Subject: Drone for fogging forest stands

We treat forest pests under contract and build our own field equipment. Our crews carry backpack foggers on foot, which is slow and puts people in the fog. We want a multirotor drone that lays thermal oil fog from just above the treetops. We expect to build 50 a year.

Each load is 5 litres of oil-based solution, and should treat about one hectare in swaths 12 m wide. The pilot must be able to change the dose in flight and see how much has been used. With a full load it should stay up for at least 15 minutes. Without solution it should weigh no more than 14 kg, because two people carry it over ditches and slash. Ready to fly, it must stand in our trailer, in a space 2.3 m by 2.0 m and 0.85 m high.

If one rotor stops, the aircraft must still come down under control with its load on board. If the fog generator goes out or the power fails, the solution must stop by itself. The crew must be able to fill the aircraft and cut its drive power from outside, without opening any cover.

Our chargers are for 22.2 V packs. Our spare motors and test stand use four M4 screws on a 32 mm circle, so please keep to that.

It will work in dew, dust and its own oily residue, and it will land on forest tracks and side slopes. We repair everything ourselves, so a damaged arm or motor has to be changed with hand tools.

Please send us a design that our workshop and its usual suppliers can build.

---

**What must stay up when a rotor stops**

I start with weight. Frame 2.8, landing gear 1.0, shell 1.05, motors and propellers 2.85, batteries 3.9, electronics 0.55, fogger 2.8 and tank 1.1 make 16 kg, already over the target. With 5 kg of solution I size for 21 kg, or 206 N.

The lost rotor sets the number of rotors. A hexarotor with alternating rotation that loses one rotor can only balance by idling the opposite one. With two arms fewer it would weigh about 20 kg, so four then carry 20 × 9.81 / 4 = 49 N each. My motor gives 52 N, so almost nothing is left for control. With eight, if the front left rotor dies, lift, roll, pitch and yaw all balance with left front 32, left rear 41.5, rear left 18, rear right 20, right rear 19.5, right front 41.5 and front right 33.5 N. That is enough to come down, though not to carry on: 41.5 N takes about 0.84 N m, above the motor's rated 0.6.

Laden hover needs 0.53 N m at 5,200 rpm, or 289 W a shaft and 2.3 kW for eight. With losses I expect 2.8 kW, or 125 A at 22.2 V. Two 22 Ah packs used to 85% give 44 × 0.85 × 60 / 125 = 18 minutes. At full thrust eight motors at 48 A draw 384 A, 192 A a pack. The packs allow 220 A, but the 150 A fuses, plugs and main switches stand it only briefly. If one fuse blows in flight, the other can follow and the aircraft falls, so the flight controller holds each pack to 150 A, by a current sensor in its main switch. That costs some climb, but 300 A is still over twice laden hover.

Eight arms could radiate from one centre, which would be over 0.3 m narrower. But four straight pairs through one point need four levels of tube, just where the power board should sit. The trailer has the room, so I lay the arms as a hash: two lines lengthwise over two crosswise, 24 mm apart in height. Two levels fit in 49 mm between the centre plates, the middle stays free, and a leg stands under each crossing. The closest rotors are 470 mm apart, so an 18 inch propeller, 457 mm over its tips, is the largest that fits. Folding arms would add eight hinges for a space I don't need to save.

The arms are bought carbon tube, 22 × 1.5 mm. At full thrust the longest carries 52 N at 526 mm from its outer clamp: 27.4 N m, 59 MPa, and 3.3 mm of upward bend. Opposite arms meet in a turned aluminium joiner, which makes one beam of them. Two milled 7075 clamps hold each root between 1.5 mm aluminium plates.

The motors are bought windings and magnet rings on a turned base, cap and ground 8 mm shaft, with two 688 bearings at the ends of a 31.5 mm hub. The base takes four M4 screws on the 32 mm circle.

**Fire below, chemical above**

A hectare in 12 m swaths is 833 m of flight. At 2 m/s that takes 7 minutes and uses 0.72 L/min, about 11 g/s. Heating that oil by 200 °C alone takes 11 × 2 × 200 = 4.4 kW, more than all eight rotors, so an electric heater is out. I burn petrol in a pulse jet, which has no turning parts. It is welded from turned and sawn stainless steel, with a 50 mm chamber at about 800 °C and a 14 mm tailpipe, 420 long, at about 550 °C.

The hot engine grows about 6.5 mm: 4 in the tailpipe and the rest behind it. I fix it at the intake and let the pipe slide through two sheet supports. A thin jacket surrounds chamber and pipe. The exhaust blows into the throat of a nozzle at the front, and so draws cooling air forward, away from the petrol. The petrol sits at the rear behind a solid firewall, and 16 mm of phenolic laminate keeps heat from the carburettor.

The pod stands on four silicone isolators in a cradle between the legs. Its petrol box overhangs the rear pair, and the floor has no flanges where its narrow and wide trays meet, so two angle ribs bridge that neck. The guard is bent aluminium sheet; at 50 a year, laser and press brake need no tools of their own.

The solution tank hangs under the lower plate: welded 0.8 mm aluminium, 330 × 256 × 84 mm, 5.8 L. On a flat floor with a central pick-up, 10° of sideways tilt would strand about 0.6 L. I slope the floor 12° to a keel, and expect 0.2 to 0.3 L to stay behind at the worst tilt, still to be tested. Chamber pressure, relieved at 0.1 bar, pushes the solution out, which saves a pump. Three baffles tie the lid to the floor against that pressure.

A servo-driven ball valve sets the dose and a turbine meter counts it. In series is a normally closed solenoid valve, held open only while the petrol is on and the flame burns. It shuts by its spring when power goes.

**Legs, shell and leads**

On a side slope one skid may take the whole weight, with half as much sideways: 52 N a leg. At the foot of the socket, 569 mm up, that bends the 22 × 1 mm aluminium leg with 29.6 N m, about 90 MPa. At the rail weld, 307 mm up, it is nominally about 55 MPa across the vent hole. The gear is welded as one piece, and each tube closed by welds has a 3 mm vent.

The shell is two halves of ASA sheet formed over plugs, with 3° of draft. Injection moulds for pieces over 600 mm long make no sense at this volume. The lid's lip laps over the tub to shed rain, and four thumb screws hold it.

Each motor has its speed controller beneath it, and the leads to that run inside the arm. An XT60 plug measures 17.9 mm across its corners and the bore is 19, so leads go through with plugs on. The hose and solution line drop through grommets in the tub. Each battery has its own fuse, plug and main switch.

Assembly runs upward: landing gear, fogger in its cradle, then the airframe, with arms laid between the plates and tank and tub hung beneath, lowered on the legs. Batteries, lid and propellers come last. A motor comes off with its mount plate by seven screws.

**Against the brief**

- 5 L load: met. The tank fills to the crown of the filler pipe, about 5.2 L.
- One hectare a load: to be tested, both swath and flow. Before that, the pressure lost in valves, meter, line and lance at 0.72 L/min must be set against the 0.1 bar, and their bores widened if it is too much.
- Dose set and read in flight: met, as the meter reads 0.05 to 1 L/min and 0.72 is needed.
- 15 minutes laden: to be tested. The sum above gives 18, but a full petrol tank, cables and hoses bring it nearer 16, which is a thin margin; if the flight falls short, the packs must grow.
- 14 kg without solution: missed. It is 16 kg before cables, hoses and up to 0.75 kg of petrol. Without the packs it is 16 − 3.9 = 12.1 kg, which leaves 1.9 kg for the same extras, still to be weighed: may the crew carry the packs separately?
- Trailer: met, at 2.02 × 1.77 m over the propeller discs and 0.75 m high.
- One rotor stopped: met in thrust, with about 45 N of the 52 in use once petrol and cables are added; the controller's response is to be tested, and how long a motor stands the 0.9 N m this takes is still to be found.
- Solution stops by itself: met, apart from the little that the line below the valve still holds.
- Filling from outside: met, by a neck behind the shell.
- Power cut from outside: met. The stop button behind the shell is for use with the rotors at rest, as the hand reaches it between the rear discs; in flight the transmitter cuts the motors. A second, guarded switch on the transmitter opens both main switches through the flight controller, also while the rotors turn. They then stay open, but a lost signal never opens them.
- 22.2 V packs and the 32 mm circle: met.
- Arm or motor changed with hand tools: met. An arm takes longer than a motor, because the nuts of its root bolts are under the lower plate: the airframe comes off its legs and the tub comes down first.
- Dew, dust and oil: to be tested. The motors are open, with only shielded bearings; if these suffer, sealed ones fit the same seats.
- Side slopes: to be tested. The leg holds that steady load: 90 MPa where 6061-T6 yields at about 240, and 55 at the rail weld, where it yields at about 105. But the 1.5 mm plate that its socket hangs from takes 52 × 0.614 = 32 N m. Its bending must be calculated before release, and the plate stiffened if it yields. It has still to be tried under that load, and the whole gear in a hard drop.
- 50 a year: not shown yet. It needs no moulds or dies beyond the shell's two forming plugs, but your workshop's hours for 400 motors and 50 welded engines have to be added up.

The weak spots are the weight, the 13 mm between neighbouring side propellers, and fuses that hold the eight motors to 300 of their 384 A. I accept the last, at over twice laden hover. The 13 mm stays open until I have worked out how far arms and blades sway; if that is too much, the side arms must move apart. The weight waits for your answer.

design.py (build123d, millimetres) builds the pieces and their assembly, and ends with product, the parts list, where each made piece names the folder of its shop programs. Its other words: bodies: what moves as one, the first standing still; joins: how the copies of a body hold; joints: a tree, each at 0 in the pose drawn; cables: drawn only; order: each copy with the way it comes from, and how far; show: about six seconds of the product at work; carries: the load of its use; yearly: how many are made in a year; spec: the ratings, loads, sizes and flows of such a product; drives: what moves each axis; tools: tool points with their payload; balances: it walks, flies, swims or balances. Part 1 of 4:

FILE: design.py
"""Eight-rotor forestry fogger: a hash frame of carbon arms in a faceted shell, on welded legs that cradle a pulse-jet pod."""
import math
from functools import cache

from build123d import *


# ---- Frame: the end arms lie over the side arms, and a leg stands under each crossing
FRAME_X, FRAME_Y = 275, 235
SIDE_REACH, END_REACH = 780, 655
SIDE_Z, END_Z = 628, 652
ARM_D, ARM_WALL = 22, 1.5
ARM_ROOT, ARM_TIP = 22, 40  # from the middle of the joiner, and from the rotor's axis
JOINER_D, JOINER_L, JOINER_BORE, JOINER_WINDOW, JOINER_SCREW, LINER_T = 25, 120, 21, (38, 15, 5), 42, 1
CLAMP_W, CLAMP_RISE, CLAMP_SLIT, CLAMP_BOLT, CLAMP_BORE, CLAMP_LEAD_IN = 34, 12.5, 1.5, 13.5, 22.1, 0.5
LOCATING_HOLE = 3.1  # takes the tip of an M3 screw, which clocks the arm
ROOT_CLAMP_T, MOUNT_CLAMP_T = 5, 6
TALL_RISE = CLAMP_RISE + END_Z - SIDE_Z
TALL_WINDOW = (20, 20, 5)
CROSSING_CLEAR = 24  # from a crossing to the nearest clamps
SIDE_CLAMPS, END_CLAMPS = (FRAME_X - CROSSING_CLEAR, 130), (FRAME_Y - CROSSING_CLEAR, 90)
M3_CLEAR, M4_CLEAR, M5_CLEAR, M3_CLOSE = 3.4, 4.5, 5.5, 3.2
ROOT_CLAMP_HOLES, MOUNT_CLAMP_HOLES = (M3_CLEAR, M3_CLOSE), (M3_CLOSE, 3)  # the mount's are tapped M3 below the slit
CLINCH = {3: (4.2, 6.3, 1.5), 4: (5.4, 7.9, 2)}  # shank, body, height
BEND_R, POST_THREAD = 1, 10

# ---- Centre plates and what they carry
PLATE_T = 1.5
LOWER_Z = SIDE_Z - CLAMP_RISE - PLATE_T
UPPER_Z = END_Z + CLAMP_RISE
DECK_Z = UPPER_Z + PLATE_T
STRIP_W, BAND_W, TIE_W, RIB_Y, LOWER_RIB_W, UPPER_RIB_W = 46, 20, 12, 58, 20, 24
BEAM_X, BEAM_L, BEAM_T, BEAM_FLANGE, BEAM_GAUGE = 150, 430, 1, 18, 10
BEAM_H = UPPER_Z - LOWER_Z - PLATE_T
BEAM_WINDOW, BEAM_END_Y = (46, 34), 208
BATTERY_SIZE, BATTERY_Y = (76, 190, 65), -BEAM_END_Y / 2
STOP_SIZE, STOP_T, STOP_GAUGE, STOP_PAD = (28, 14, 15), 1, 7, (28, 2, 13)
PAD_SIZE, STRAP_W, STRAP_T, STRAP_SLOT = (76, 30, 3), 20, 1.5, 3
STRAP_YS = (-3 * RIB_Y, -RIB_Y)
CONTROLLER_SIZE, DAMPER_SIZE, DAMPER_PITCH = (70, 44, 16), (10, 10, 10), (52, 26)  # gel: 23 Hz sideways, 41 Hz upright
GNSS_AT, TELEMETRY_AT, RECEIVER_AT, MAST_H = (BEAM_X, 180), (-BEAM_X, 95), (-BEAM_X, 160), 54
BOARD_W, BOARD_T, BOARD_POST = 130, 2, 8
BOARD_Z = LOWER_Z + BOARD_POST
BOARD_TOP = BOARD_Z + BOARD_T
FEED_AT, THROTTLE_AT = (17, 50), (40, 57)  # along an edge of the board, and out from its middle; each edge feeds two arms
FEED_HOLE, FEED_PITCH, FEED_SIZE, FEED_SEAT, FEED_PLUG_L = 2.7, 7.2, (16, 8), 7, 16  # XT60PW
ANCHOR_SLOT, ANCHOR_PITCH, ANCHOR_AHEAD = (1.7, 0.6), 13.5, 6
FEED_MOUTH = BOARD_W / 2 - FEED_AT[1]
MAIN_HOLE, MAIN_PITCH, MAIN_PADS_AT = 6, 12, (22, 10)
MAIN_SIZE, MAIN_AT, MAIN_SOCKET_X = (60, 36, 14), (BEAM_X + 15, 36), -20  # the socket stands over the deck beam, which bears the plug's push and pull
CONTROL_PLUG_AT, SUPPLY_PLUG_AT, SERVO_PLUG_AT, POD_PLUG_AT, CUTOFF_PLUG_AT = (0, -14), (17, -14), (-17, -14), (34.5, 40), (38, -14)
FUSE_SIZE, FUSE_Z = (56, 20, 14), DECK_Z + 36

# ---- Motor mount, in the arm's frame: the rotor's axis at the origin, +x outward
MOUNT_T, MOUNT_FLOOR_T, MOUNT_W, MOUNT_NOSE, MOUNT_CLAMPS = 2, 1, 58, 41, (-44, -60)
MOUNT_POST, MOUNT_BORE, MOUNT_LOCATOR = (30, 24.5), 18, sum(MOUNT_CLAMPS) / 2
SKIRT_T, SKIRT_R, SKIRT_CENTRE, SKIRT_BACK = 0.5, 26, 12, -30
SKIRT_TAB, SKIRT_TAB_X = (8, MOUNT_FLOOR_T), -12
ESC_SIZE, ESC_X = (45, 25, 11), 2.5

# ---- Motor, from its foot up; profiles are (radius, height)
MOTOR_Z = CLAMP_RISE + MOUNT_T
MOTOR_D, MOTOR_BOLT_R, VENT_R, VENT_D = 62, 16, 19, 10
BEARING_BORE, BEARING_D, BEARING_W, SHIM_T = 8, 16, 5, 0.5  # series 688 with C3 clearance
HUB_TOP, STACK_Z, STACK_H, SLOTS, POLES = 31.5, 12, 12, 12, 14
STATOR_BORE, STATOR_D, COIL_END, AIR_GAP, RING_BORE = 22, 52.4, 3, 0.5, 58.6
RING_Z, RING_TOP, CAP_FLOOR, CAP_TOP = 8, 27.5, HUB_TOP + SHIM_T, 41
BASE_OUTSIDE = [(10.5, HUB_TOP), (10.97, 31), (10.97, STACK_Z), (12.5, STACK_Z), (12.5, 6), (20, 6), (26, 3.5), (26, 1), (25, 0)]
SEAT_R = (BEARING_D + 0.02) / 2  # G7: the outer rings slide in and are bonded
SPACER_D, SPACER_L = 10, HUB_TOP - 2 * BEARING_W
BASE_INSIDE = [(8.3, HUB_TOP), (SEAT_R, 31.2), (SEAT_R, HUB_TOP - BEARING_W), (7, HUB_TOP - BEARING_W), (7, BEARING_W), (SEAT_R, BEARING_W), (SEAT_R, 0.3), (8.3, 0)]
# The magnet ring is bonded on the cap's plain spigot, and the bell is then balanced to G2.5 with epoxy putty.
CAP_OUTSIDE = [(12.5, CAP_TOP), (13, 40.5), (13, 34.5), (24, 34.5), (MOTOR_D / 2, 29.5), (MOTOR_D / 2, RING_TOP), (29.28, RING_TOP), (29.28, 24.8), (29, 24.5)]
CAP_INSIDE = [(5.4, CAP_TOP), (5.4, 39), (4.3, 39), (4, 38.7), (4, CAP_FLOOR), (23.5, CAP_FLOOR), (27.8, 29), (27.8, 24.5)]
JOURNAL_R, PRESS_R = (BEARING_BORE + 0.005) / 2, (BEARING_BORE + 0.025) / 2  # ground: k5 in the bearings, r6 in the cap
SHAFT_OUTSIDE = [(2.5, 46.5), (2.98, 46), (2.98, 40.8), (5, 40.8), (5, 39), (PRESS_R, 39), (PRESS_R, CAP_FLOOR + 0.5), (JOURNAL_R, CAP_FLOOR), (JOURNAL_R, -2.7), (3.5, -3.2)]
CLIP_GROOVE, CLIP_T, CLIP_GROOVE_W = 6, 0.7, 0.8  # E-clip DIN 6799
SHAFT_BORES, SHAFT_STEP = (3.5, 4), 22

# ---- Propeller, 18 x 6.1 inch: radius, chord, pitch angle, thickness
PROP_HUB_D, PROP_HUB_H, PROP_BORE, PROP_BOLT_R, PROP_WASHER_T = 26, 6, 6, 9, 2
BLADE = [(8, 17, 0, 4.6), (20, 20, 8, 4.6), (34, 33, 19, 4.4), (52, 46, 22, 4.2), (75, 48, 18, 3.8), (110, 43, 13, 3.2), (150, 35, 9, 2.6), (190, 26, 7, 2), (216, 18, 6, 1.5), (228.5, 8, 6, 1)]

# x, y, height of the arm, its heading, the blades' angle; odd rotors turn anticlockwise
ROTORS = [(-FRAME_X, -END_REACH, END_Z, -90, -39), (-SIDE_REACH, -FRAME_Y, SIDE_Z, 180, -46), (-SIDE_REACH, FRAME_Y, SIDE_Z, 180, 50), (-FRAME_X, END_REACH, END_Z, 90, 38),
          (FRAME_X, END_REACH, END_Z, 90, -42), (SIDE_REACH, FRAME_Y, SIDE_Z, 0, -52), (SIDE_REACH, -FRAME_Y, SIDE_Z, 0, 62), (FRAME_X, -END_REACH, END_Z, -90, 24)]

# ---- Shell; heights are taken from each half's rim
SHELL_WALL, SHELL_DRAFT, PANEL_DRAFT = 0.8, 3, 5
SHELL_CORNER, SHELL_CREASE, SHELL_EDGE, SHELL_ROOT, SEAM = 12, 8, 4, 3, 3
LIP_H, LIP_FLARE = 9, 30  # the lid's lip laps over the tub: it finds the seat, stiffens the rim and sheds rain
WING_X, WING_Y, NOSE_Y, RECESS_Y = 307, 272, 325, 305
UPPER_RIM = SIDE_Z + 0.5
LOWER_RIM = UPPER_RIM - SEAM
UPPER_POST, LOWER_POST, POST_D, POST_AT = 35, 60, 8, (FRAME_X, 192)
SHOULDER_D, SHOULDER_L, MOUNT_HOLE = 6, 4.5, 11  # the shell floats in rubber on shoulder screws
PAD_TOP = DECK_Z + UPPER_POST + (SHOULDER_L + SHELL_WALL) / 2 - UPPER_RIM
WING_BOTTOM = LOWER_RIM - LOWER_Z + LOWER_POST + (SHOULDER_L + SHELL_WALL) / 2
LID_H, TUB_H, PANEL_H = 100, 102, 112
BEAD_R, BEAD_H, BEAD_L, BEAD_PITCH, BEADS, WEEP_X, WEEP_D = 16, 6, 370, 90, 6, 170, 4  # they stiffen and drain the tub's floor
SHELL_QUARTER = [(73, RECESS_Y), (93, NOSE_Y), (243, NOSE_Y), (243, WING_Y), (WING_X, WING_Y)]  # the rear mirrors the front
LID_ROOF = [(330, 67), (252, 67), (220, LID_H)]
TUB_FLOOR = [(330, WING_BOTTOM), (252, WING_BOTTOM), (220, TUB_H)]
PANEL_PLAN = [(62, -220), (142, -308), (210, -308), (236, -226), (296, -226), (296, 226), (236, 226), (210, 250), (142, 258), (62, 126)]
PANEL_ROOF = [(330, PAD_TOP), (255, PAD_TOP), (219, PANEL_H), (0, PANEL_H)]
WEDGE_PLAN = [(104, -212), (212, -152), (212, 114), (104, 42)]
WEDGE_ROOF = [(230, 110.5), (80, 123.5)]
ARM_HOLE, LEG_HOLE, KEY_HOLE, RADAR_HOLE, DRAIN_HOLE, LOOM_HOLE = 25, 24, 10, 25, 22, 20
TUB_Z = LOWER_RIM - TUB_H
NOTCH_W, NOTCH_H, NOTCH_R = 108, 62, 6  # for the filler and the stop button
RADAR_AT, RADAR_BOLT = (-185, -90), 20
LINE_D, HOSE_D, GROMMET_WALL, GROMMET_GRIP, ARM_GROMMET_L, SLOT_GROMMET_T = 6, 12, 2, 0.5, 14, 10
HOSE_AT, LOOM_AT = (125, 196), (85, 270)

# ---- Landing gear: welded tube
LEG_D, RAIL_D, TUBE_WALL = 22, 18, 1
FOOT_D, FOOT_BORE, FOOT_L, SKID_L = 36, 21, 55, 620
SKID_Z = FOOT_D / 2
LEG_FOOT = 4  # the cope's ears end this far above the skid's axis
RAIL_Z, CRADLE_Z, DROP_X, DROP_PAST = 307, 147, 89, 13
WELD_VENT = 3  # lets the hot air out of a tube that is welded at both ends
SOCKET_FLANGE_D, SOCKET_FLANGE_T, SOCKET_L, SOCKET_BORE, SOCKET_WEB, SOCKET_BOLT, LEG_SCREW_Z = 46, 3, 42, 16, 8, 14, 590
SPIGOT_D = LEG_D - 2 * TUBE_WALL - 0.2
LEG_TOP = LOWER_Z - SOCKET_FLANGE_T
BUSH_D, BUSH_L, ISOLATOR_X, ISOLATOR_D, ISOLATOR_H, ISOLATOR_THREAD = 10, 26, 45, 15, 15, 5

# ---- Solution tank, 5 litres in 6, with a V floor
TANK_W, TANK_L, TANK_T, TANK_H, KEEL_W, FLOOR_SLOPE = 330, 256, 0.8, 84, 30, 12
BAFFLE_T, BAFFLE_YS, BAFFLE_TAB, BAFFLE_TAB_XS = 0.6, (-72, 0, 72), 30, (-120, -40, 40, 120)
TANK_TOP = LOWER_Z - TANK_T
KEEL_Z = TANK_TOP - TANK_H
TANK_BOLT_Y, SETTING = 138, 3  # slots bring the valve's stem under the servo
PORT_X, OUTLET_Z, PORT_SPIGOT, PORT_D, PORT_L, PORT_REACH, PORT_BORE = 110, 568, 14, 17, 10, 8, 9
PORT_FACE = TANK_L / 2 + TANK_T + PORT_L
PICK_UP_D, PICK_UP_WALL, PICK_UP_R, PICK_UP_TURN, PICK_UP_SEAT, MOUTH_Y, MOUTH_GAP = 8, 1, 24, 55, 5, -14, 1.5
DRAIN_Y, DRAIN_L = 90, 8
RISER_AT, RISER_D, RISER_L = (95, 100), 13, 50
FILLER_X, FILLER_Y, FILLER_Z, FILLER_WALL = 28, 355, 587, 1  # the air above the pipe's crown stays in the tank
NECK_D, NECK_BORE, NECK_L, NECK_PITCH, NECK_THREAD, STRAINER_L, STRAINER_FOOT_R = 40, 36, 66, 1.5, 12, 83, 8
STAY_T, STAY_Y, STAY_W, STAY_H, STAY_BOLT_Y = 1, 300, 124, 58, 251
STAY_FRONT, STAY_REACH, STAY_TIP_H, STAY_NUT_HOLE = 239, BEAM_X + 8, 12, 9
STAY_BELLY = [(20, 56), (52, 24)]  # the front web's edge: to either side of the filler pipe, and down from the lower plate
STAY_WINDOW = [(112, 249), (112, 265), (54, 282)]
SWITCH_HOLE, SWITCH_L = 16, 19
LID_CAP_D, LID_CAP_H, LID_CAP_DEPTH, SEAL_T, SEAL_SQUEEZE = 48, 20, 14, 1.5, 0.3
VALVE_L, METER_L = 38, 42
VALVE_Y = -PORT_FACE - VALVE_L / 2
METER_END = -PORT_FACE - VALVE_L - METER_L
SERVO_SIZE, SERVO_BOLT, SERVO_OFFSET, SERVO_EAR_T, SERVO_NOSE = (15, 35, 29), 21.5, 8, 2, 9
SERVO_Y = VALVE_Y - SERVO_OFFSET
CUTOFF_AT, CUTOFF_SIZE, CUTOFF_BOLT, CUTOFF_PORT, CUTOFF_OUT_Z = (68, SERVO_Y - 12), (26, 28, 34), 9, 16, 550
LINE_AT = (PORT_X + 2, CUTOFF_AT[1])
COUPLING_D, COUPLING_SLOT, COUPLING_BORE = 14, (4.1, 8), (5.4, 8)
SPLINE_D, SPLINE_ROOT, SPLINE_L, SPLINE_TEETH, SPLINE_GRIP = 6, 5.4, 5, 25, 0.02  # servo spline 25T
COUPLING_Z = OUTLET_Z + 14
COUPLING_L = LOWER_Z - SERVO_NOSE - 1 - COUPLING_Z

# ---- Pod
POD_Z = CRADLE_Z + BUSH_L / 2 + ISOLATOR_H
DUCT_W, DUCT_H, DUCT_FRONT, GUARD_T, END_PLATE_T = 136, 132, -450, 0.6, 0.8
EDGE_BREAK = 0.2  # brushed onto the guard's cut edges
OUTLET_D, OUTLET_PITCH = 19, (87, 72)
BOX_Y, BOX_W, BOX_H, BOX_DROP = 252, 380, 232, 14
TOWER_W, TOWER_POST = 132, 50
TOWER_Y = BOX_Y - TOWER_POST - GUARD_T
TOWER_SCREW, TOWER_TAB, TOWER_TAB_X = (45, BOX_H - 10), (10, 4), 40  # it lifts off and lays the spark plug open
BOX_L = 120
FLOOR_T, FLOOR_FLANGE, FLOOR_GAUGE, CORNER_GAP = 1, 16, 10, 0.4
FLOOR_RIB_SIZE, FLOOR_RIB_T, FLOOR_RIB_X = (16, 240, 13), 1, 65  # two angles under the floor carry the box behind the isolators
RIB_STUD_X, RIB_STUD_PITCH, RIB_STUD_L, RIB_SCALLOP = 56, 226, 8, (42, 16.4)
DUCT_SCREW_YS, BACK_SCREW_X = (-400, -60, 140), 176
FLOOR_SLOT, FLOOR_SLOT_YS = (80, 9), (-300, -170, -70, 65, 155)  # too narrow for a finger
VENT_SLOT, VENT_PITCH, DUCT_VENTS, DUCT_VENTS_AT = (36, 9), 15, 11, (115, 104)  # beside the chamber and in the tower
BOX_MID = BOX_Y + BOX_L / 2
REAR_VENTS = [(x, z) for x in range(-56, 165, 17) for z in (68, 168)]
# The pulse jet inside it
JET_Z = POD_Z + DUCT_H / 2
CHAMBER_D, CHAMBER_L, PIPE_D, PIPE_WALL, PIPE_L, CONE_L, HEAD_T, HEAD_L = 50, 122, 14, 0.5, 420, 40, 2, 10
INTAKE_D, MIXER_D, MIXER_L, INTAKE_FLANGE_T, INSULATOR_T = 20, 22, 60, 4, 16  # the mixing tube and the insulator keep the heat from the carburettor
FIREWALL_T, FIREWALL_SIZE, FIREWALL_FOOT, FIREWALL_BOLT_XS, HOOD_SCREW, HOOD_NOTCH = 0.6, (130, 64), (12, 7), (-58, -28, 28, 58), (52, 40), 48
FIREWALL_Y = BOX_Y - FIREWALL_T
SLEEVE_Y, SUPPORT_YS, SUPPORT_T, SUPPORT_SIZE, SUPPORT_FOOT, SUPPORT_BOLT_XS = 203, (12, -365), 0.5, (82, 41), (16, FLOOR_GAUGE), (-30, 30)
SOCKET_DEPTH, GASKET_T, FLAP_D = 3, 1.3, 44
INTAKE_Y = FIREWALL_Y - GASKET_T
MIXER_END = INTAKE_Y - INTAKE_FLANGE_T
HEAD_Y = MIXER_END - MIXER_L
CHAMBER_END = HEAD_Y - HEAD_L + SOCKET_DEPTH
CONE_END = CHAMBER_END - CHAMBER_L + SOCKET_DEPTH
PIPE_END = CONE_END - CONE_L + SOCKET_DEPTH
SPIGOT_R, THROAT_R, LIP_RS = CHAMBER_D / 2 - PIPE_WALL - 0.05, PIPE_D / 2 - PIPE_WALL, (MIXER_D / 2 + 0.05, MIXER_D / 2 + 1.2)
INTAKE_OUTSIDE = [(LIP_RS[1], INTAKE_FLANGE_T + SOCKET_DEPTH), (LIP_RS[1], INTAKE_FLANGE_T), (FLAP_D / 2, INTAKE_FLANGE_T), (FLAP_D / 2, 0)]
INTAKE_INSIDE = [(LIP_RS[0], INTAKE_FLANGE_T + SOCKET_DEPTH), (LIP_RS[0], INTAKE_FLANGE_T), (INTAKE_D / 2, INTAKE_FLANGE_T), (INTAKE_D / 2, 0)]
HEAD_OUTSIDE = [(SPIGOT_R - 0.3, HEAD_L), (SPIGOT_R, HEAD_L - 0.3), (SPIGOT_R, HEAD_L - SOCKET_DEPTH), (CHAMBER_D / 2, HEAD_L - SOCKET_DEPTH), (CHAMBER_D / 2, 0), (LIP_RS[1], 0), (LIP_RS[1], -SOCKET_DEPTH)]
HEAD_INSIDE = [(23.7, HEAD_L), (23.7, HEAD_T), (INTAKE_D / 2, HEAD_T), (INTAKE_D / 2, 0), (LIP_RS[0], 0), (LIP_RS[0], -SOCKET_DEPTH)]
CONE_OUTSIDE = [(PIPE_D / 2 + 1.2, CONE_L), (PIPE_D / 2 + 1.2, CONE_L - 5), (CHAMBER_D / 2, 7), (CHAMBER_D / 2, SOCKET_DEPTH), (SPIGOT_R, SOCKET_DEPTH), (SPIGOT_R, 0)]
CONE_INSIDE = [(PIPE_D / 2 + 0.05, CONE_L), (PIPE_D / 2 + 0.05, CONE_L - SOCKET_DEPTH), (THROAT_R, CONE_L - SOCKET_DEPTH), (THROAT_R, CONE_L - 4), (23.4, 7.5), (23.4, 0)]
PLUG_Y, TAP_Y, LANCE_Y = 224, 160, -120
PLUG_BOSS_D, PLUG_BOSS_L, PLUG_BOSS_R = 15, 10, 7
JET_BOSS_D, JET_BOSS_L, JET_BOSS_RS = 10, 12, (4.5, 22)
LANCE_D, LANCE_BORE, LANCE_L, LANCE_THREAD, LANCE_X, TAP_HOLE, LANCE_HOLE = 6, 3, 95, 8, 8.5, 16, 11
LANCE_SLOT, LANCE_SLOT_Y = (14, 7.5), LANCE_Y - 2  # bears the lance, and lets it go forward with the hot pipe
# The jacket: the exhaust blows into the fog nozzle's throat, and so draws cooling air through sleeve and tube, away from the firewall
SLEEVE_R, COOLING_R, JACKET_T, JACKET_TAB, JACKET_TAB_ANGLES = 35, 18, 0.3, (6, 4), (30, 150, 270)
SLEEVE_L, COOLING_L = SLEEVE_Y - SUPPORT_YS[0], SUPPORT_YS[0] - SUPPORT_T - SUPPORT_YS[1]
NOZZLE_Y = SUPPORT_YS[1] - SUPPORT_T
NOZZLE_D, NOZZLE_BORE, NOZZLE_BASE_D, NOZZLE_TAPER, NOZZLE_L = 20, 18.5, 40, (5, 45), NOZZLE_Y - DUCT_FRONT
NOZZLE_OUTSIDE = [(NOZZLE_D / 2 - 0.3, NOZZLE_L), (NOZZLE_D / 2, NOZZLE_L - 1), (NOZZLE_D / 2, NOZZLE_TAPER[1]), (NOZZLE_BASE_D / 2, NOZZLE_TAPER[0]), (NOZZLE_BASE_D / 2, 0)]
NOZZLE_INSIDE = [(NOZZLE_BORE / 2, NOZZLE_L), (NOZZLE_BORE / 2, NOZZLE_TAPER[1]), (19.2, NOZZLE_TAPER[0]), (19.2, 0)]
ENGINE_SCREW_SEAT = (7.5, 5)  # counterbores in the insulator
CARB_BOLT, FLAP_T, CARB_SIZE, CARB_L = 15.5, 8, (42, 30), 32  # diaphragm carburettor flange: two M5 at 31
PETROL_SIZE, PETROL_X, PETROL_NECK_D, PETROL_CAP_D, PETROL_STRAP_Z = (84, 72, 185), -120, 26, 34, 110
PETROL_Y, PETROL_GATE = BOX_Y + BOX_L - FLOOR_T - PETROL_SIZE[1] / 2, PETROL_SIZE[0] + 4
IGNITER_AT, PUMP_AT, PETROL_VALVE_AT, UNIT_BOLT = (85, BOX_MID), (145, BOX_MID), (-54, BOX_MID + 8), 22
POD_SOCKET_AT, POD_SOCKET_D, SPARK_LEAD_Z = (160, 290), 12, POD_Z + 160  # M12, eight poles

UP = (Align.CENTER, Align.CENTER, Align.MIN)
DOWN = (Align.CENTER, Align.CENTER, Align.MAX)
SIGNS = (-1, 1)
CORNERS = [(sx, sy) for sx in SIGNS for sy in SIGNS]


def four(x, y):
    return [(sx * x, sy * y) for sx, sy in CORNERS]


def ring_of(radius, count, d, start=0):
    return [(radius * math.cos(a), radius * math.sin(a), d) for a in [math.radians(start + k * 360 / count) for k in range(count)]]


def facing(origin, z_dir, x_dir=None):
    return Plane(origin=origin, z_dir=z_dir, x_dir=x_dir).location


def turned(outside, inside=None):
    """A body of revolution about z; both profiles run from the top down."""
    inside = inside or [(0, outside[0][1]), (0, outside[-1][1])]
    with BuildPart() as part:
        with BuildSketch(Plane.XZ):
            Polygon(*inside, *outside[::-1], align=None)
        revolve(axis=Axis.Z)
    return part.part


def tube(d, bore, length):
    with BuildPart() as part:
        with BuildSketch():
            Circle(d / 2)
            Circle(bore / 2, mode=Mode.SUBTRACT)
        extrude(amount=length)
    return part.part


def flange(start, end, height, t):
    """A bend and its upright leg; start and end lie on the outer mould line, with the sheet to their left."""
    way, r = Vector(*end) - Vector(*start), BEND_R + t
    with BuildPart() as part:
        with BuildSketch(Plane(origin=start, x_dir=Vector(0, 0, 1).cross(way), z_dir=way)):
            with Locations((r, r)):
                Circle(r)
                Circle(BEND_R, mode=Mode.SUBTRACT)
            Rectangle(r, r, align=Align.MIN, mode=Mode.INTERSECT)
            with Locations((0, r)):
                Rectangle(t, height - r, align=Align.MIN)
        extrude(amount=way.length)
    return part.part


def channel(width, length, height, t):
    """A U along y, open upward."""
    x, y = width / 2, length / 2
    with BuildPart() as part:
        Box(width - 2 * (BEND_R + t), length, t, align=UP)
        add([flange((x, -y), (x, y), height, t), flange((-x, y), (-x, -y), height, t)])
    return part.part


def cover(width, height, depth, t):
    """A wall from y = 0 to height, with both sides and the top folded up."""
    x, r = width / 2, BEND_R + t
    with BuildPart() as part:
        Box(width - 2 * r, height - r, t, align=(Align.CENTER, Align.MIN, Align.MIN))
        add([flange((x, 0), (x, height - r - CORNER_GAP), depth, t), flange((-x, height - r - CORNER_GAP), (-x, 0), depth, t),
             flange((x - r - CORNER_GAP, height), (r + CORNER_GAP - x, height), depth, t)])
    return part.part


def brushed(blank, t, edge_break):
    """Breaks a sheet piece's cut edges from both faces. Screw and clinch holes, and the reliefs in line with a bend, stay square."""
    if not edge_break:
        return blank
    with BuildPart() as part:
        add(blank)
        edges = [e for f in part.faces() if 2 * f.area > 1.1 * t * sum(e.length for e in f.edges()) for e in f.edges()]  # of the faces wider than the sheet is thick
        folds, cuts = ([e for e in edges if edges.count(e) == n] for n in (2, 1))
        lines = [(fold @ 0, fold % 0) for fold in folds]
        relief = lambda ends: any(all((p - start).cross(way).length < 0.01 for p in ends) for start, way in lines)
        chamfer([e for e in cuts if not (e.is_closed and e.length < math.pi * M5_CLEAR or relief((e @ 0, e @ 0.5)))], edge_break)
    return part.part


# ================ Shell
BEAD_YS = [BEAD_PITCH * (k - (BEADS - 1) / 2) for k in range(BEADS)]


def rounded(points, radius, inset, plane):
    with BuildSketch(plane) as sketch:
        Polygon(*points, align=None)
        fillet(sketch.vertices(), radius)
        if inset:
            offset(amount=-inset)
    return sketch.sketch


def mound(plan, base, roof, inset, draft):
    """Drafted walls on a plan, under a faceted roof, with the edge between them rounded."""
    walls = rounded(plan, SHELL_CORNER, inset, Plane.XY.offset(base))
    section = rounded([(roof[0][0], -30), *roof, (roof[-1][0], -30)], SHELL_CREASE, inset, Plane.XZ)
    with BuildPart() as part:
        extrude(walls, amount=130 - base, taper=draft)
        extrude(section, amount=400, both=True, mode=Mode.INTERSECT)
        top = [e for f in part.faces() if f.normal_at().Z > 0.2 for e in f.edges()]
        fillet([e for f in part.faces() if abs(f.normal_at().Z) < 0.2 for e in f.edges() if e in top], SHELL_EDGE - inset)
    return part.part


def half_shell(roof, inset):
    right = [*[(x, -y) for x, y in SHELL_QUARTER], *SHELL_QUARTER[::-1]]
    return mound([*right, *[(-x, -y) for x, y in right]], 0, [*roof, *[(-x, z) for x, z in roof[::-1]]], inset, SHELL_DRAFT)


@cache
def lid_body(inset):
    with BuildPart() as part:
        add(half_shell(LID_ROOF, inset))
        extrude(part.faces().sort_by(Axis.Z)[0], amount=LIP_H, taper=-LIP_FLARE)
        for plan, base, roof in ((PANEL_PLAN, 55, PANEL_ROOF), (WEDGE_PLAN, 102, WEDGE_ROOF)):
            raised = mound(plan, base, roof, inset, PANEL_DRAFT)
            add([raised, raised.mirror(Plane.YZ)])
            fillet(part.edges(Select.NEW), SHELL_ROOT + inset)
    return part.part


@cache
def tub_body(inset):
    with BuildPart() as bead:
        with BuildSketch():
            SlotCenterToCenter(BEAD_L, 2 * (BEAD_R - inset))
            split(bisect_by=Plane.XZ)
        revolve(axis=Axis.X)
    with BuildPart() as part:
        add(half_shell(TUB_FLOOR, inset))
        with Locations(*[(0, y, TUB_H + BEAD_H - BEAD_R) for y in BEAD_YS]):
            add(bead.part)
        fillet(part.edges(Select.NEW), SHELL_ROOT + inset)
    return part.part


def make_upper_shell():
    with BuildPart() as part:
        add(lid_body(0))
        add(lid_body(SHELL_WALL), mode=Mode.SUBTRACT)
        for plane, place, z, reach in ((Plane.YZ, FRAME_Y, SIDE_Z, WING_X), (Plane.XZ, FRAME_X, END_Z, WING_Y)):  # slots of the arms' grommets
            with BuildSketch(plane):
                with Locations(*[(s * place, z - UPPER_RIM - LID_H / 2) for s in SIGNS]):
                    SlotCenterToCenter(LID_H, ARM_HOLE, rotation=90)
            extrude(amount=reach + LIP_H, both=True, mode=Mode.SUBTRACT)
        with Locations(*four(*POST_AT)):
            Hole(MOUNT_HOLE / 2)
    return part.part


# The lower shell is built bottom up: its y is the product's -y.
TUB_HOLES = [*[(x, y, WING_BOTTOM, LEG_HOLE) for x, y in four(FRAME_X, FRAME_Y)], *[(x, y, WING_BOTTOM, MOUNT_HOLE) for x, y in four(*POST_AT)],
             *[(x, -y, TUB_H, d) for (x, y), d in ((LINE_AT, LINE_D + 2 * GROMMET_WALL), (HOSE_AT, HOSE_D + 2 * GROMMET_WALL), (LOOM_AT, LOOM_HOLE), ((0, DRAIN_Y), DRAIN_HOLE), (RADAR_AT, RADAR_HOLE))],
             *[(RADAR_AT[0], s * RADAR_BOLT - RADAR_AT[1], TUB_H, M3_CLEAR) for s in SIGNS], *[(s * WEEP_X, y, TUB_H + BEAD_H, WEEP_D) for s in SIGNS for y in BEAD_YS]]


def make_lower_shell():
    with BuildPart() as part:
        add(tub_body(0))
        add(tub_body(SHELL_WALL), mode=Mode.SUBTRACT)
        with BuildSketch(Plane.YZ):
            with Locations(*[(s * FRAME_Y, LOWER_RIM - SIDE_Z) for s in SIGNS]):
                Circle(ARM_HOLE / 2)
            with Locations(*[(s * FRAME_Y, LOWER_RIM - LEG_SCREW_Z) for s in SIGNS]):  # a key reaches the leg screws
                Circle(KEY_HOLE / 2)
        extrude(amount=WING_X + 5, both=True, mode=Mode.SUBTRACT)
        with BuildSketch():
            for x, y, _, d in TUB_HOLES:
                with Locations((x, y)):
                    Circle(d / 2)
        extrude(amount=TUB_H + BEAD_H + 1, mode=Mode.SUBTRACT)
        with BuildSketch(Plane.XZ):
            RectangleRounded(NOTCH_W, 2 * NOTCH_H, NOTCH_R)
        extrude(amount=NOSE_Y, mode=Mode.SUBTRACT)
    return part.part


def grommet(bore, seat, groove):
    """The small lip, on top, goes through the hole."""
    small, large, z = seat / 2 + 0.7, seat / 2 + 3, groove / 2
    return turned([(small - 1, z + 2), (small, z + 0.5), (small, z), (seat / 2, z), (seat / 2, -z), (large, -z), (large, -z - 1), (large - 1, -z - 2)], [(bore / 2, z + 2), (bore / 2, -z - 2)])


def make_arm_grommet():
    """A plain sleeve: the lid's edge has no groove to find."""
    return tube(ARM_HOLE, ARM_D - GROMMET_GRIP, ARM_GROMMET_L)


def make_hose_grommet():
    return grommet(HOSE_D, HOSE_D + 2 * GROMMET_WALL, SHELL_WALL)


def make_line_grommet():
    return grommet(LINE_D, LINE_D + 2 * GROMMET_WALL, SHELL_WALL)


def make_loom_grommet():
    """Split; its hole passes the loom's plug."""
    return grommet(LINE_D, LOOM_HOLE, SHELL_WALL)


def make_shell_mount():
    return grommet(SHOULDER_D, MOUNT_HOLE, SHELL_WALL)


def make_slot_grommet():
    """Fills the lid's slot down to the tub's rim."""
    with BuildPart() as part:
        with BuildSketch():
            Circle(ARM_HOLE / 2)
            Rectangle(ARM_HOLE, END_Z - LOWER_RIM, align=(Align.CENTER, Align.MAX))
            Circle((ARM_D - GROMMET_GRIP) / 2, mode=Mode.SUBTRACT)
        extrude(amount=SLOT_GROMMET_T / 2, both=True)
    return part.part


# ================ Frame
def arm_tube(reach, root, side):
    """From the tip inward, with -y up. Screws locate it in the motor mount, in the joiner, and on that side of its root to a centre plate."""
    with BuildPart() as part:
        add(tube(ARM_D, ARM_D - 2 * ARM_WALL, reach - ARM_ROOT - ARM_TIP))
        for along, way in ((-MOUNT_LOCATOR, -1), (reach - JOINER_SCREW, -1), (reach - root, side)):
            with Locations(facing((0, 0, along - ARM_TIP), (0, way, 0))):
                Cylinder(LOCATING_HOLE / 2, ARM_D, align=UP, mode=Mode.SUBTRACT)
    return part.part


def make_side_arm():
    return arm_tube(SIDE_REACH, BEAM_X, 1)


def make_end_arm():
    return arm_tube(END_REACH, FRAME_Y, -1)


JOINER_SEAT = [(ARM_D / 2 + 0.35, JOINER_L / 2), (ARM_D / 2 + 0.05, JOINER_L / 2 - 0.5), (ARM_D / 2 + 0.05, ARM_ROOT), (JOINER_BORE / 2, ARM_ROOT)]


def make_arm_joiner():
    """Carries the bending moment from one arm to the one opposite; their leads leave by the window."""
    with BuildPart() as part:
        add(turned([(JOINER_D / 2, JOINER_L / 2), (JOINER_D / 2, -JOINER_L / 2)], [*JOINER_SEAT, *[(r, -z) for r, z in JOINER_SEAT[::-1]]]))
        with BuildSketch(Plane.YZ):
            RectangleRounded(*JOINER_WINDOW, rotation=90)
        extrude(amount=JOINER_D, mode=Mode.SUBTRACT)
        with Locations(*[facing((0, 0, s * JOINER_SCREW), (0, 1, 0)) for s in SIGNS]):
            Cylinder(3 / 2, JOINER_D, align=UP, mode=Mode.SUBTRACT)  # M3; the screws end flush with the arm's bore
    return part.part


def make_window_liner():
    """Keeps the leads off the edge of the joiner's window."""
    length, width, radius = JOINER_WINDOW
    with BuildPart() as part:
        with BuildSketch(Plane.YZ):
            RectangleRounded(width, length, radius)
            RectangleRounded(width - 2 * LINER_T, length - 2 * LINER_T, radius - LINER_T, mode=Mode.SUBTRACT)
        extrude(amount=JOINER_D)
        with Locations((0, 0, -JOINER_L / 2)):
            add(tube(JOINER_D + LINER_T, JOINER_BORE - LINER_T, JOINER_L), mode=Mode.INTERSECT)
    return part.part


def clamp(rise, thick, holes, window=None):
    """A slit collar about z that reaches rise toward +y; the bolts across the slit draw it shut, in holes that step down halfway."""
    with BuildPart() as part:
        with BuildSketch() as sketch:
            with Locations((0, -CLAMP_RISE)):
                Rectangle(CLAMP_W, rise + CLAMP_RISE, align=(Align.CENTER, Align.MIN))
            fillet(sketch.vertices(), 0.5)
            Circle(CLAMP_BORE / 2, mode=Mode.SUBTRACT)
            if window:
                with Locations((0, (rise + ARM_D / 2) / 2)):
                    RectangleRounded(*window, mode=Mode.SUBTRACT)
        extrude(amount=thick / 2, both=True)
        chamfer([edge for edge in part.edges().filter_by(GeomType.CIRCLE) if abs(edge.radius - CLAMP_BORE / 2) < 0.01], CLAMP_LEAD_IN)
        Box(CLAMP_W, CLAMP_SLIT, thick, align=(Align.MIN, Align.CENTER, Align.CENTER), mode=Mode.SUBTRACT)
        with Locations(*[facing((s * CLAMP_BOLT, rise, 0), (0, 1, 0)) for s in SIGNS]):
            CounterBoreHole(holes[1] / 2, holes[0] / 2, (rise + CLAMP_RISE) / 2)
    return part.part


def make_mount_clamp():
    return clamp(CLAMP_RISE, MOUNT_CLAMP_T, MOUNT_CLAMP_HOLES)


def make_root_clamp():
    return clamp(TALL_RISE, ROOT_CLAMP_T, ROOT_CLAMP_HOLES, TALL_WINDOW)


SIDE_BOLTS = [p for x in SIDE_CLAMPS for s in SIGNS for p in four(x, FRAME_Y + s * CLAMP_BOLT)]
END_BOLTS = [p for y in END_CLAMPS for s in SIGNS for p in four(FRAME_X + s * CLAMP_BOLT, y)]
SOCKET_BOLTS = [(x + u, y + v) for x, y in four(FRAME_X, FRAME_Y) for u, v in four(SOCKET_BOLT, SOCKET_BOLT)]
TANK_BOLTS, STAY_BOLTS = four(BEAM_X, TANK_BOLT_Y), [(s * BEAM_X, STAY_BOLT_Y) for s in SIGNS]
LOWER_LOCATORS, UPPER_LOCATORS = four(BEAM_X, FRAME_Y), four(FRAME_X, FRAME_Y)
BEAM_BOLTS_LOW = four(BEAM_X, BEAM_END_Y)
BEAM_BOLTS_HIGH = [(s * BEAM_X, y) for s in SIGNS for y in (-BEAM_END_Y, 0, BEAM_END_Y)]
SERVO_BOLTS = [(PORT_X, SERVO_Y + s * SERVO_BOLT) for s in SIGNS]
CUTOFF_BOLTS = [(CUTOFF_AT[0], CUTOFF_AT[1] + s * CUTOFF_BOLT) for s in SIGNS]
STRAPS = [(s * BEAM_X, y) for s in SIGNS for y in STRAP_YS]


def plate_outline(pads):
    """Four corner frames under the clamps, tied by two bands; ribs and pads are (x, y, width, length)."""
    x0, x1, y0, y1 = SIDE_CLAMPS[1] - 9, FRAME_X + STRIP_W / 2, END_CLAMPS[1] - 9, FRAME_Y + STRIP_W / 2
    with BuildSketch() as sketch:
        with Locations(*four((x0 + x1) / 2, FRAME_Y)):
            Rectangle(x1 - x0, STRIP_W)
        with Locations(*four(FRAME_X, (y0 + y1) / 2)):
            Rectangle(STRIP_W, y1 - y0)
        with Locations(*four((BEAM_X + FRAME_X) / 2, y0 + TIE_W / 2)):
            Rectangle(FRAME_X - BEAM_X, TIE_W)
        with GridLocations(2 * BEAM_X, 0, 2, 1):
            Rectangle(BAND_W, 2 * FRAME_Y)
        for x, y, width, length in pads:
            with Locations((x, y)):
                Rectangle(width, length)
        fillet([v for v in sketch.vertices() if abs(v.X) > x1 - 1 and abs(v.Y) > y1 - 1], 16)
        fillet([v for v in sketch.vertices() if abs(v.X) < x1 - 17 or abs(v.Y) < y1 - 17], 3)
        with Locations(*four((BEAM_X + SIDE_CLAMPS[0]) / 2, FRAME_Y)):
            SlotOverall(SIDE_CLAMPS[0] - BEAM_X - 22, STRIP_W - 13, mode=Mode.SUBTRACT)
        with Locations(*four(FRAME_X, (POST_AT[1] + END_CLAMPS[1]) / 2)):
            SlotOverall(POST_AT[1] - END_CLAMPS[1] - 18, STRIP_W - 13, rotation=90, mode=Mode.SUBTRACT)
        with Locations(*four(*POST_AT)):
            Circle(4 / 2, mode=Mode.SUBTRACT)  # clinch studs M4
        with Locations(*SIDE_BOLTS, *END_BOLTS):
            Circle(M3_CLEAR / 2, mode=Mode.SUBTRACT)
    return sketch.sketch


def make_lower_plate():
    with BuildPart() as part:
        with BuildSketch():
            add(plate_outline([*[(0, s * RIB_Y, 2 * BEAM_X, LOWER_RIB_W) for s in SIGNS], (PORT_X + 12, SERVO_Y, 56, 60), (CUTOFF_AT[0] + 12, CUTOFF_AT[1], 52, 36)]))
            with Locations((PORT_X, SERVO_Y)):
                RectangleRounded(SERVO_SIZE[0] + 1, SERVO_SIZE[1] + SETTING, 1, mode=Mode.SUBTRACT)
                SlotCenterToCenter(2 * SERVO_BOLT + SETTING, M3_CLEAR, rotation=90, mode=Mode.SUBTRACT)
            for places, d in ((SOCKET_BOLTS + CUTOFF_BOLTS, M3_CLEAR), (TANK_BOLTS + BEAM_BOLTS_LOW, M4_CLEAR), (four(RIB_Y, RIB_Y) + STAY_BOLTS, CLINCH[3][0]), (LOWER_LOCATORS, 3)):
                with Locations(*places):
                    Circle(d / 2, mode=Mode.SUBTRACT)
        extrude(amount=PLATE_T)
    return part.part


def make_upper_plate():
    """Also the tray of the batteries and the avionics."""
    with BuildPart() as part:
        with BuildSketch():
            rib = [(0, -RIB_Y, 2 * BEAM_X, UPPER_RIB_W), (0, -RIB_Y, *CONTROLLER_SIZE[:2]), *[(s * (BEAM_X - 40), -RIB_Y, 22, 46) for s in SIGNS]]
            shelves = [*[(s * MAIN_AT[0], MAIN_AT[1], MAIN_SIZE[0] + 4, MAIN_SIZE[1] + 4) for s in SIGNS], (*GNSS_AT, 34, 34)]
            add(plate_outline([*rib, *shelves, *[(x, y, BATTERY_SIZE[0] + 18, PAD_SIZE[1] + 2) for x, y in STRAPS]]))
            with Locations(*[(x + s * (BATTERY_SIZE[0] + STRAP_SLOT) / 2, y) for x, y in STRAPS for s in SIGNS]):
                SlotOverall(STRAP_W + 4, STRAP_SLOT, rotation=90, mode=Mode.SUBTRACT)
            with Locations((0, -RIB_Y)):
                SlotOverall(36, 20, mode=Mode.SUBTRACT)
            with Locations(*[(s * RIB_Y, -RIB_Y) for s in SIGNS]):  # a key reaches the board's screws
                Circle(3, mode=Mode.SUBTRACT)
            for places, d in ((BEAM_BOLTS_HIGH, M4_CLEAR), (UPPER_LOCATORS, 3)):
                with Locations(*places):
                    Circle(d / 2, mode=Mode.SUBTRACT)
        extrude(amount=PLATE_T)
    return part.part


def make_deck_beam():
    """A channel on its side between the plates; its -x flange is the lower one."""
    with BuildPart() as part:
        add(channel(BEAM_H, BEAM_L, BEAM_FLANGE, BEAM_T))
        with BuildSketch():
            with GridLocations(0, RIB_Y, 1, 7):
                RectangleRounded(BEAM_WINDOW[1], BEAM_WINDOW[0], 8)
        extrude(amount=BEAM_T, mode=Mode.SUBTRACT)
        for side, ys in ((-1, (-BEAM_END_Y, -TANK_BOLT_Y, TANK_BOLT_Y, BEAM_END_Y)), (1, (-BEAM_END_Y, 0, BEAM_END_Y))):
            with Locations(*[facing((side * BEAM_H / 2, y, BEAM_GAUGE), (side, 0, 0)) for y in ys]):
                Hole(CLINCH[4][0] / 2, 2 * BEAM_T)
    return part.part


def make_battery_pad():
    with BuildPart() as part:
        with BuildSketch():
            RectangleRounded(PAD_SIZE[0] - 4, PAD_SIZE[1], 4)
        extrude(amount=PAD_SIZE[2])
    return part.part


def make_battery_stop():
    """An angle under a beam screw; the pack lies toward +y."""
    width, length, height = STOP_SIZE
    with BuildPart() as part:
        with BuildSketch():
            with Locations((0, STOP_GAUGE - BEND_R - STOP_T)):
                Rectangle(width, length - BEND_R - STOP_T, align=(Align.CENTER, Align.MAX))
            Circle(M4_CLEAR / 2, mode=Mode.SUBTRACT)
        extrude(amount=STOP_T)
        add(flange((width / 2, STOP_GAUGE), (-width / 2, STOP_GAUGE), height, STOP_T))
    return part.part


def make_stop_pad():
    """On the stop's face, in the stop's frame."""
    with BuildPart() as part:
        with Locations((0, STOP_GAUGE, STOP_SIZE[2])):
            Box(*STOP_PAD, align=(Align.CENTER, Align.MIN, Align.MAX))
    return part.part


# ================ Motor mounts
MOUNT_POSTS = [(MOUNT_POST[0], s * MOUNT_POST[1]) for s in SIGNS]
MOUNT_CLAMP_BOLTS = [(x, s * CLAMP_BOLT) for x in MOUNT_CLAMPS for s in SIGNS]


def mount_outline():
    half, tail = MOUNT_W / 2, MOUNT_CLAMPS[1] - 5
    side = [(MOUNT_POST[0] + 3.5, half), (SKIRT_BACK, half), (MOUNT_CLAMPS[0], CLAMP_W / 2 + 1), (tail, CLAMP_W / 2 + 1)]
    with BuildSketch() as sketch:
        with BuildLine():
            Polyline(*side, *[(x, -y) for x, y in side[::-1]])
            ThreePointArc((side[0][0], -half), (MOUNT_NOSE, 0), side[0])
        make_face()
        fillet(sketch.vertices(), 3)
        with Locations(*MOUNT_POSTS, *MOUNT_CLAMP_BOLTS):
            Circle(M3_CLEAR / 2, mode=Mode.SUBTRACT)
        with Locations(*[(SKIRT_TAB_X, s * (SKIRT_R - SKIRT_T / 2)) for s in SIGNS]):
            SlotOverall(SKIRT_TAB[0] + 1, 1.5, mode=Mode.SUBTRACT)
    return sketch.sketch


def make_mount_plate():
    """Carries the motor, above the arm's tip."""
    with BuildPart() as part:
        with BuildSketch():
            add(mount_outline())
            Circle(MOUNT_BORE / 2, mode=Mode.SUBTRACT)
            with Locations((MOUNT_LOCATOR, 0)):
                Circle(3 / 2, mode=Mode.SUBTRACT)  # M3
            with PolarLocations(MOTOR_BOLT_R, 4, start_angle=45):
                Circle(M4_CLEAR / 2, mode=Mode.SUBTRACT)
            with PolarLocations(VENT_R, 4):
                Circle(VENT_D / 2, mode=Mode.SUBTRACT)
        extrude(amount=MOUNT_T)
    return part.part


def make_mount_floor():
    """Carries and cools the speed controller, below the arm's tip."""
    with BuildPart() as part:
        with BuildSketch():
            add(mount_outline())
            with Locations(*[(SKIRT_CENTRE / 2, s * VENT_R) for s in SIGNS]):  # vents and drains
                SlotOverall(24, 7, mode=Mode.SUBTRACT)
            with Locations((MOUNT_CLAMPS[0], 0)):
                SlotOverall(30, 14, mode=Mode.SUBTRACT)
        extrude(amount=MOUNT_FLOOR_T)
    return part.part


def make_mount_skirt():
    """A rolled strip that shields the speed controller; its tabs stand in the mount's plate and floor."""
    with BuildPart() as part:
        with BuildSketch():
            with Locations((SKIRT_CENTRE - 50, 0)):
                SlotCenterToCenter(100, 2 * SKIRT_R)
                SlotCenterToCenter(100, 2 * (SKIRT_R - SKIRT_T), mode=Mode.SUBTRACT)
            with Locations((SKIRT_BACK, 0)):
                Rectangle(200, 100, align=(Align.MAX, Align.CENTER), mode=Mode.SUBTRACT)
        extrude(amount=CLAMP_RISE, both=True)
        with Locations(*[(SKIRT_TAB_X, s * (SKIRT_R - SKIRT_T / 2)) for s in SIGNS]):
            Box(SKIRT_TAB[0], SKIRT_T, 2 * (CLAMP_RISE + SKIRT_TAB[1]))
    return part.part


def make_lead_bush():
    """Lines the vent by which the phase leads rise to the stator."""
    r = VENT_D / 2 + 0.1
    return turned([(r - 0.5, 9.5), (r, 8.5), (r, 0), (r + 1, 0), (r + 1, -1)], [(r - 1, 9.5), (r - 1, -1)])


def make_speed_controller():
    with BuildPart() as part:
        Box(*ESC_SIZE, align=UP)
        fillet(part.edges().filter_by(Axis.Z), 2)
        with Locations((-8, 0, ESC_SIZE[2])), GridLocations(0, 4, 1, 5):  # cooling fins
            Box(22, 1.5, 3, align=UP)
    return part.part


# ================ Motors and propellers
def make_motor_base():
    with BuildPart() as part:
        add(turned(BASE_OUTSIDE, BASE_INSIDE))
        with PolarLocations(MOTOR_BOLT_R, 4, start_angle=45):
            Hole(4 / 2)  # M4 on a circle of 32
        with PolarLocations(VENT_R, 4):
            Hole(VENT_D / 2)
    return part.part

def make_stator():
    """Twelve wound teeth on a laminated core."""
    with BuildPart() as part:
        with BuildSketch(Plane.XY.offset(STACK_Z)):
            Circle(STATOR_D / 2)
            Circle(STATOR_D / 2 - 1.5, mode=Mode.SUBTRACT)
            with PolarLocations(STATOR_D / 2, SLOTS, start_angle=180 / SLOTS):
                Rectangle(6, 2.4, mode=Mode.SUBTRACT)
            with PolarLocations(19, SLOTS):
                Rectangle(12, 3.5)
            Circle(STATOR_BORE / 2 + 3)
            Circle(STATOR_BORE / 2, mode=Mode.SUBTRACT)
        extrude(amount=STACK_H)
        with BuildSketch(Plane.XY.offset(STACK_Z - COIL_END)):
            with PolarLocations(0, SLOTS):
                Polygon((15, -3.4), (24, -5.4), (24, 5.4), (15, 3.4), align=None)
        extrude(amount=STACK_H + 2 * COIL_END)
    return part.part


def make_magnet_ring():
    """Fourteen magnets in a steel return ring."""
    with BuildPart() as part:
        with BuildSketch(Plane.XY.offset(STACK_Z)):
            with PolarLocations(STATOR_D / 2 + AIR_GAP, POLES):
                Rectangle(3, 9.5, align=(Align.MIN, Align.CENTER))
        extrude(amount=STACK_H)
        with Locations((0, 0, RING_Z)):
            add(tube(MOTOR_D, RING_BORE, RING_TOP - RING_Z))
    return part.part


def make_motor_cap():
    with BuildPart() as part:
        add(turned(CAP_OUTSIDE, CAP_INSIDE))
        with PolarLocations(VENT_R, 6, start_angle=30):
            Hole(VENT_D / 2)
        with PolarLocations(PROP_BOLT_R, 2):
            Hole(3 / 2)  # propeller flange: two M3 at 18
    return part.part


def make_motor_shaft():
    with BuildPart() as part:
        add(turned(SHAFT_OUTSIDE))
        with Locations(facing((0, 0, SHAFT_OUTSIDE[-1][1]), (0, 0, -1))):
            CounterBoreHole(SHAFT_BORES[0] / 2, SHAFT_BORES[1] / 2, SHAFT_STEP - SHAFT_OUTSIDE[-1][1])
        with Locations((0, 0, -SHIM_T - CLIP_GROOVE_W)):
            add(tube(BEARING_D, CLIP_GROOVE, CLIP_GROOVE_W), mode=Mode.SUBTRACT)
    return part.part


def make_bearing_inner():
    return tube(10.6, BEARING_BORE, BEARING_W)


def make_bearing_outer():
    with BuildPart() as part:
        add(tube(BEARING_D, 11, BEARING_W))
        chamfer(part.edges().filter_by(GeomType.CIRCLE).sort_by(SortBy.RADIUS)[-2:], 0.3)
    return part.part


def make_bearing_spacer():
    """Backs the upper inner ring, so that no press force passes through the balls."""
    return tube(SPACER_D, BEARING_BORE + 0.1, SPACER_L)


def make_shim():
    return tube(10, BEARING_BORE + 0.1, SHIM_T)


def make_shaft_clip():
    with BuildPart() as part:
        add(tube(12, CLIP_GROOVE, CLIP_T))
        Box(10, 5.2, 2, align=(Align.MIN, Align.CENTER, Align.CENTER), mode=Mode.SUBTRACT)
    return part.part


def blade_section(radius, chord, angle, thick):
    """A cambered foil whose nose points to +y."""
    with BuildSketch(Plane.YZ.offset(radius) * Pos(0, PROP_HUB_H / 2) * Rot(0, 0, angle)) as sketch:
        with BuildLine():
            tail, nose = (-0.58 * chord, -0.2 * thick), (0.42 * chord, -0.1 * thick)
            Spline(nose, (0.34 * chord, 0.3 * thick), (0.1 * chord, 0.56 * thick), (-0.25 * chord, 0.36 * thick), tail)
            Spline(tail, (-0.25 * chord, -0.33 * thick), (0.1 * chord, -0.42 * thick), (0.34 * chord, -0.38 * thick), nose)
        make_face()
    return sketch.sketch


@cache
def make_left_propeller():
    """Turns anticlockwise, seen from above."""
    sections = [blade_section(*row) for row in BLADE]
    with BuildPart() as blade:
        loft(sections)
    with BuildPart() as part:
        Cylinder(PROP_HUB_D / 2, PROP_HUB_H, align=UP)
        with PolarLocations(0, 2):
            add(blade.part)
        Hole(PROP_BORE / 2)
        with PolarLocations(PROP_BOLT_R, 2):
            Hole(M3_CLOSE / 2)
    return part.part


def make_right_propeller():
    return mirror(make_left_propeller(), Plane.XZ)


def make_propeller_washer():
    with BuildPart() as part:
        with BuildSketch():
            Circle(PROP_HUB_D / 2)
            Circle(PROP_BORE / 2, mode=Mode.SUBTRACT)
            with PolarLocations(PROP_BOLT_R, 2):
                Circle(M3_CLEAR / 2, mode=Mode.SUBTRACT)
        extrude(amount=PROP_WASHER_T)
    return part.part


# ================ Landing gear
COPE_EAR = math.sqrt(LEG_D ** 2 - RAIL_D ** 2) / 2  # from a leg's axis to the tips of a rail's cope


def make_skid():
    return tube(LEG_D, LEG_D - 2 * TUBE_WALL, SKID_L)


def make_leg():
    """From the skid's axis up; +x is outboard."""
    with BuildPart() as part:
        with Locations((0, 0, LEG_FOOT)):
            add(tube(LEG_D, LEG_D - 2 * TUBE_WALL, LEG_TOP - SKID_Z - LEG_FOOT))
        Cylinder(LEG_D / 2, 2 * LEG_D, rotation=(90, 0, 0), mode=Mode.SUBTRACT)
        with Locations(facing((LEG_D / 2, 0, LEG_SCREW_Z - SKID_Z), (1, 0, 0))):
            Hole(M4_CLEAR / 2, 4)
        with Locations(facing((-LEG_D / 2, 0, RAIL_Z - SKID_Z), (-1, 0, 0))):  # the rail breathes into the leg
            Hole(WELD_VENT / 2, 4)
    return part.part


def coped(span):
    """A rail along x between two uprights whose axes are span apart."""
    with BuildPart() as part:
        with BuildSketch(Plane.YZ):
            Circle(RAIL_D / 2)
            Circle(RAIL_D / 2 - TUBE_WALL, mode=Mode.SUBTRACT)
        extrude(amount=span / 2 - math.ceil(COPE_EAR), both=True)
        with GridLocations(span, 0, 2, 1):
            Cylinder(LEG_D / 2, 2 * RAIL_D, mode=Mode.SUBTRACT)
    return part.part


def make_rail():
    return coped(FRAME_X - DROP_X)


def make_cradle_tube():
    with BuildPart() as part:
        add(coped(2 * DROP_X))
        with GridLocations(2 * ISOLATOR_X, 0, 2, 1):
            Hole((BUSH_D + 0.1) / 2)
        with Locations(facing((0, 0, -RAIL_D / 2), (0, 0, -1))):
            Hole(WELD_VENT / 2, 4)
    return part.part


DROP_L = RAIL_Z - CRADLE_Z + 2 * DROP_PAST


def make_drop_tube():
    return tube(LEG_D, LEG_D - 2 * TUBE_WALL, DROP_L)


def make_cradle_bush():
    return tube(BUSH_D, M4_CLEAR, BUSH_L)


def make_foot():
    return tube(FOOT_D, FOOT_BORE, FOOT_L)


def make_tube_plug():
    grip = LEG_D / 2 - TUBE_WALL + 0.25
    return turned([(LEG_D / 2 - 1, 2), (LEG_D / 2, 1), (LEG_D / 2, 0), (grip, 0), (grip, -8), (grip - 1, -10)], [(0, 2), (0, 0), (8, 0), (8, -10)])


SOCKET_OUTSIDE = [(SPIGOT_D / 2 - 0.6, SOCKET_L + SOCKET_FLANGE_T), (SPIGOT_D / 2, SOCKET_L + SOCKET_FLANGE_T - 2), (SPIGOT_D / 2, SOCKET_FLANGE_T), (SOCKET_FLANGE_D / 2, SOCKET_FLANGE_T), (SOCKET_FLANGE_D / 2, 0)]


def make_leg_socket():
    """Hangs under the lower plate, flange up, and reaches into the leg."""
    with BuildPart() as part:
        add(turned(SOCKET_OUTSIDE))
        for way, align in ((1, UP), (-1, DOWN)):
            with Locations((0, 0, LOWER_Z - LEG_SCREW_Z + way * SOCKET_WEB / 2)):
                Cylinder(SOCKET_BORE / 2, SOCKET_L, align=align, mode=Mode.SUBTRACT)
        with Locations(*four(SOCKET_BOLT, SOCKET_BOLT)):
            Hole(3 / 2)  # M3
        with Locations(facing((0, 0, LOWER_Z - LEG_SCREW_Z), (1, 0, 0))):
            Hole(4 / 2)  # M4
    return part.part


def make_isolator():
    return turned([(ISOLATOR_D / 2, ISOLATOR_H), (ISOLATOR_D / 2, ISOLATOR_H - 2), (6, ISOLATOR_H / 2), (ISOLATOR_D / 2, 2), (ISOLATOR_D / 2, 0)],
                  [(2, ISOLATOR_H), (2, ISOLATOR_H - ISOLATOR_THREAD), (0, ISOLATOR_H - ISOLATOR_THREAD), (0, ISOLATOR_THREAD), (2, ISOLATOR_THREAD), (2, 0)])


# ================ Solution tank and dosing
SLOPE, TURN = math.radians(FLOOR_SLOPE), math.radians(PICK_UP_TURN)
PICK_UP_START = PORT_REACH - PICK_UP_SEAT - TANK_L / 2 - TANK_T
PICK_UP_CORNER = MOUTH_Y - PORT_X / math.tan(TURN)
PICK_UP_CORNERS = [(PORT_X, PICK_UP_START, OUTLET_Z), (PORT_X, PICK_UP_CORNER, OUTLET_Z), (0, MOUTH_Y, OUTLET_Z), (0, MOUTH_Y, KEEL_Z + TANK_T + MOUTH_GAP)]


def trough(inset, plane=Plane.XY):
    """The tank's section, so far inside its outer face; the keel's underside is y = 0."""
    half, keel = TANK_W / 2 - inset, KEEL_W / 2 - inset * math.tan(SLOPE / 2)
    right = [(keel, inset), (half, inset + (half - keel) * math.tan(SLOPE)), (half, TANK_H)]
    with BuildSketch() as sketch:
        Polygon(*right, *[(-x, y) for x, y in right[::-1]], align=None)
        fillet([v for v in sketch.vertices() if v.Y < TANK_H - 1], BEND_R + TANK_T - inset)
    return plane * sketch.sketch


def make_tank_body():
    outside, inside = trough(0, Plane.XZ), trough(TANK_T, Plane.XZ)
    with BuildPart() as part:
        extrude(outside, amount=TANK_L / 2, both=True)
        extrude(inside, amount=TANK_L / 2, both=True, mode=Mode.SUBTRACT)
        with Locations((0, DRAIN_Y)):
            Hole((PORT_SPIGOT + 0.2) / 2)
    return part.part


def tank_wall(x, z, d):
    with BuildPart() as part:
        with BuildSketch():
            add(trough(-1))
            with Locations((x, z - KEEL_Z)):
                Circle((d + 0.2) / 2, mode=Mode.SUBTRACT)
        extrude(amount=TANK_T / 2, both=True)
    return part.part


def make_tank_end():
    return tank_wall(PORT_X, OUTLET_Z, PORT_SPIGOT)


def make_tank_back():
    return tank_wall(FILLER_X, FILLER_Z, NECK_D)
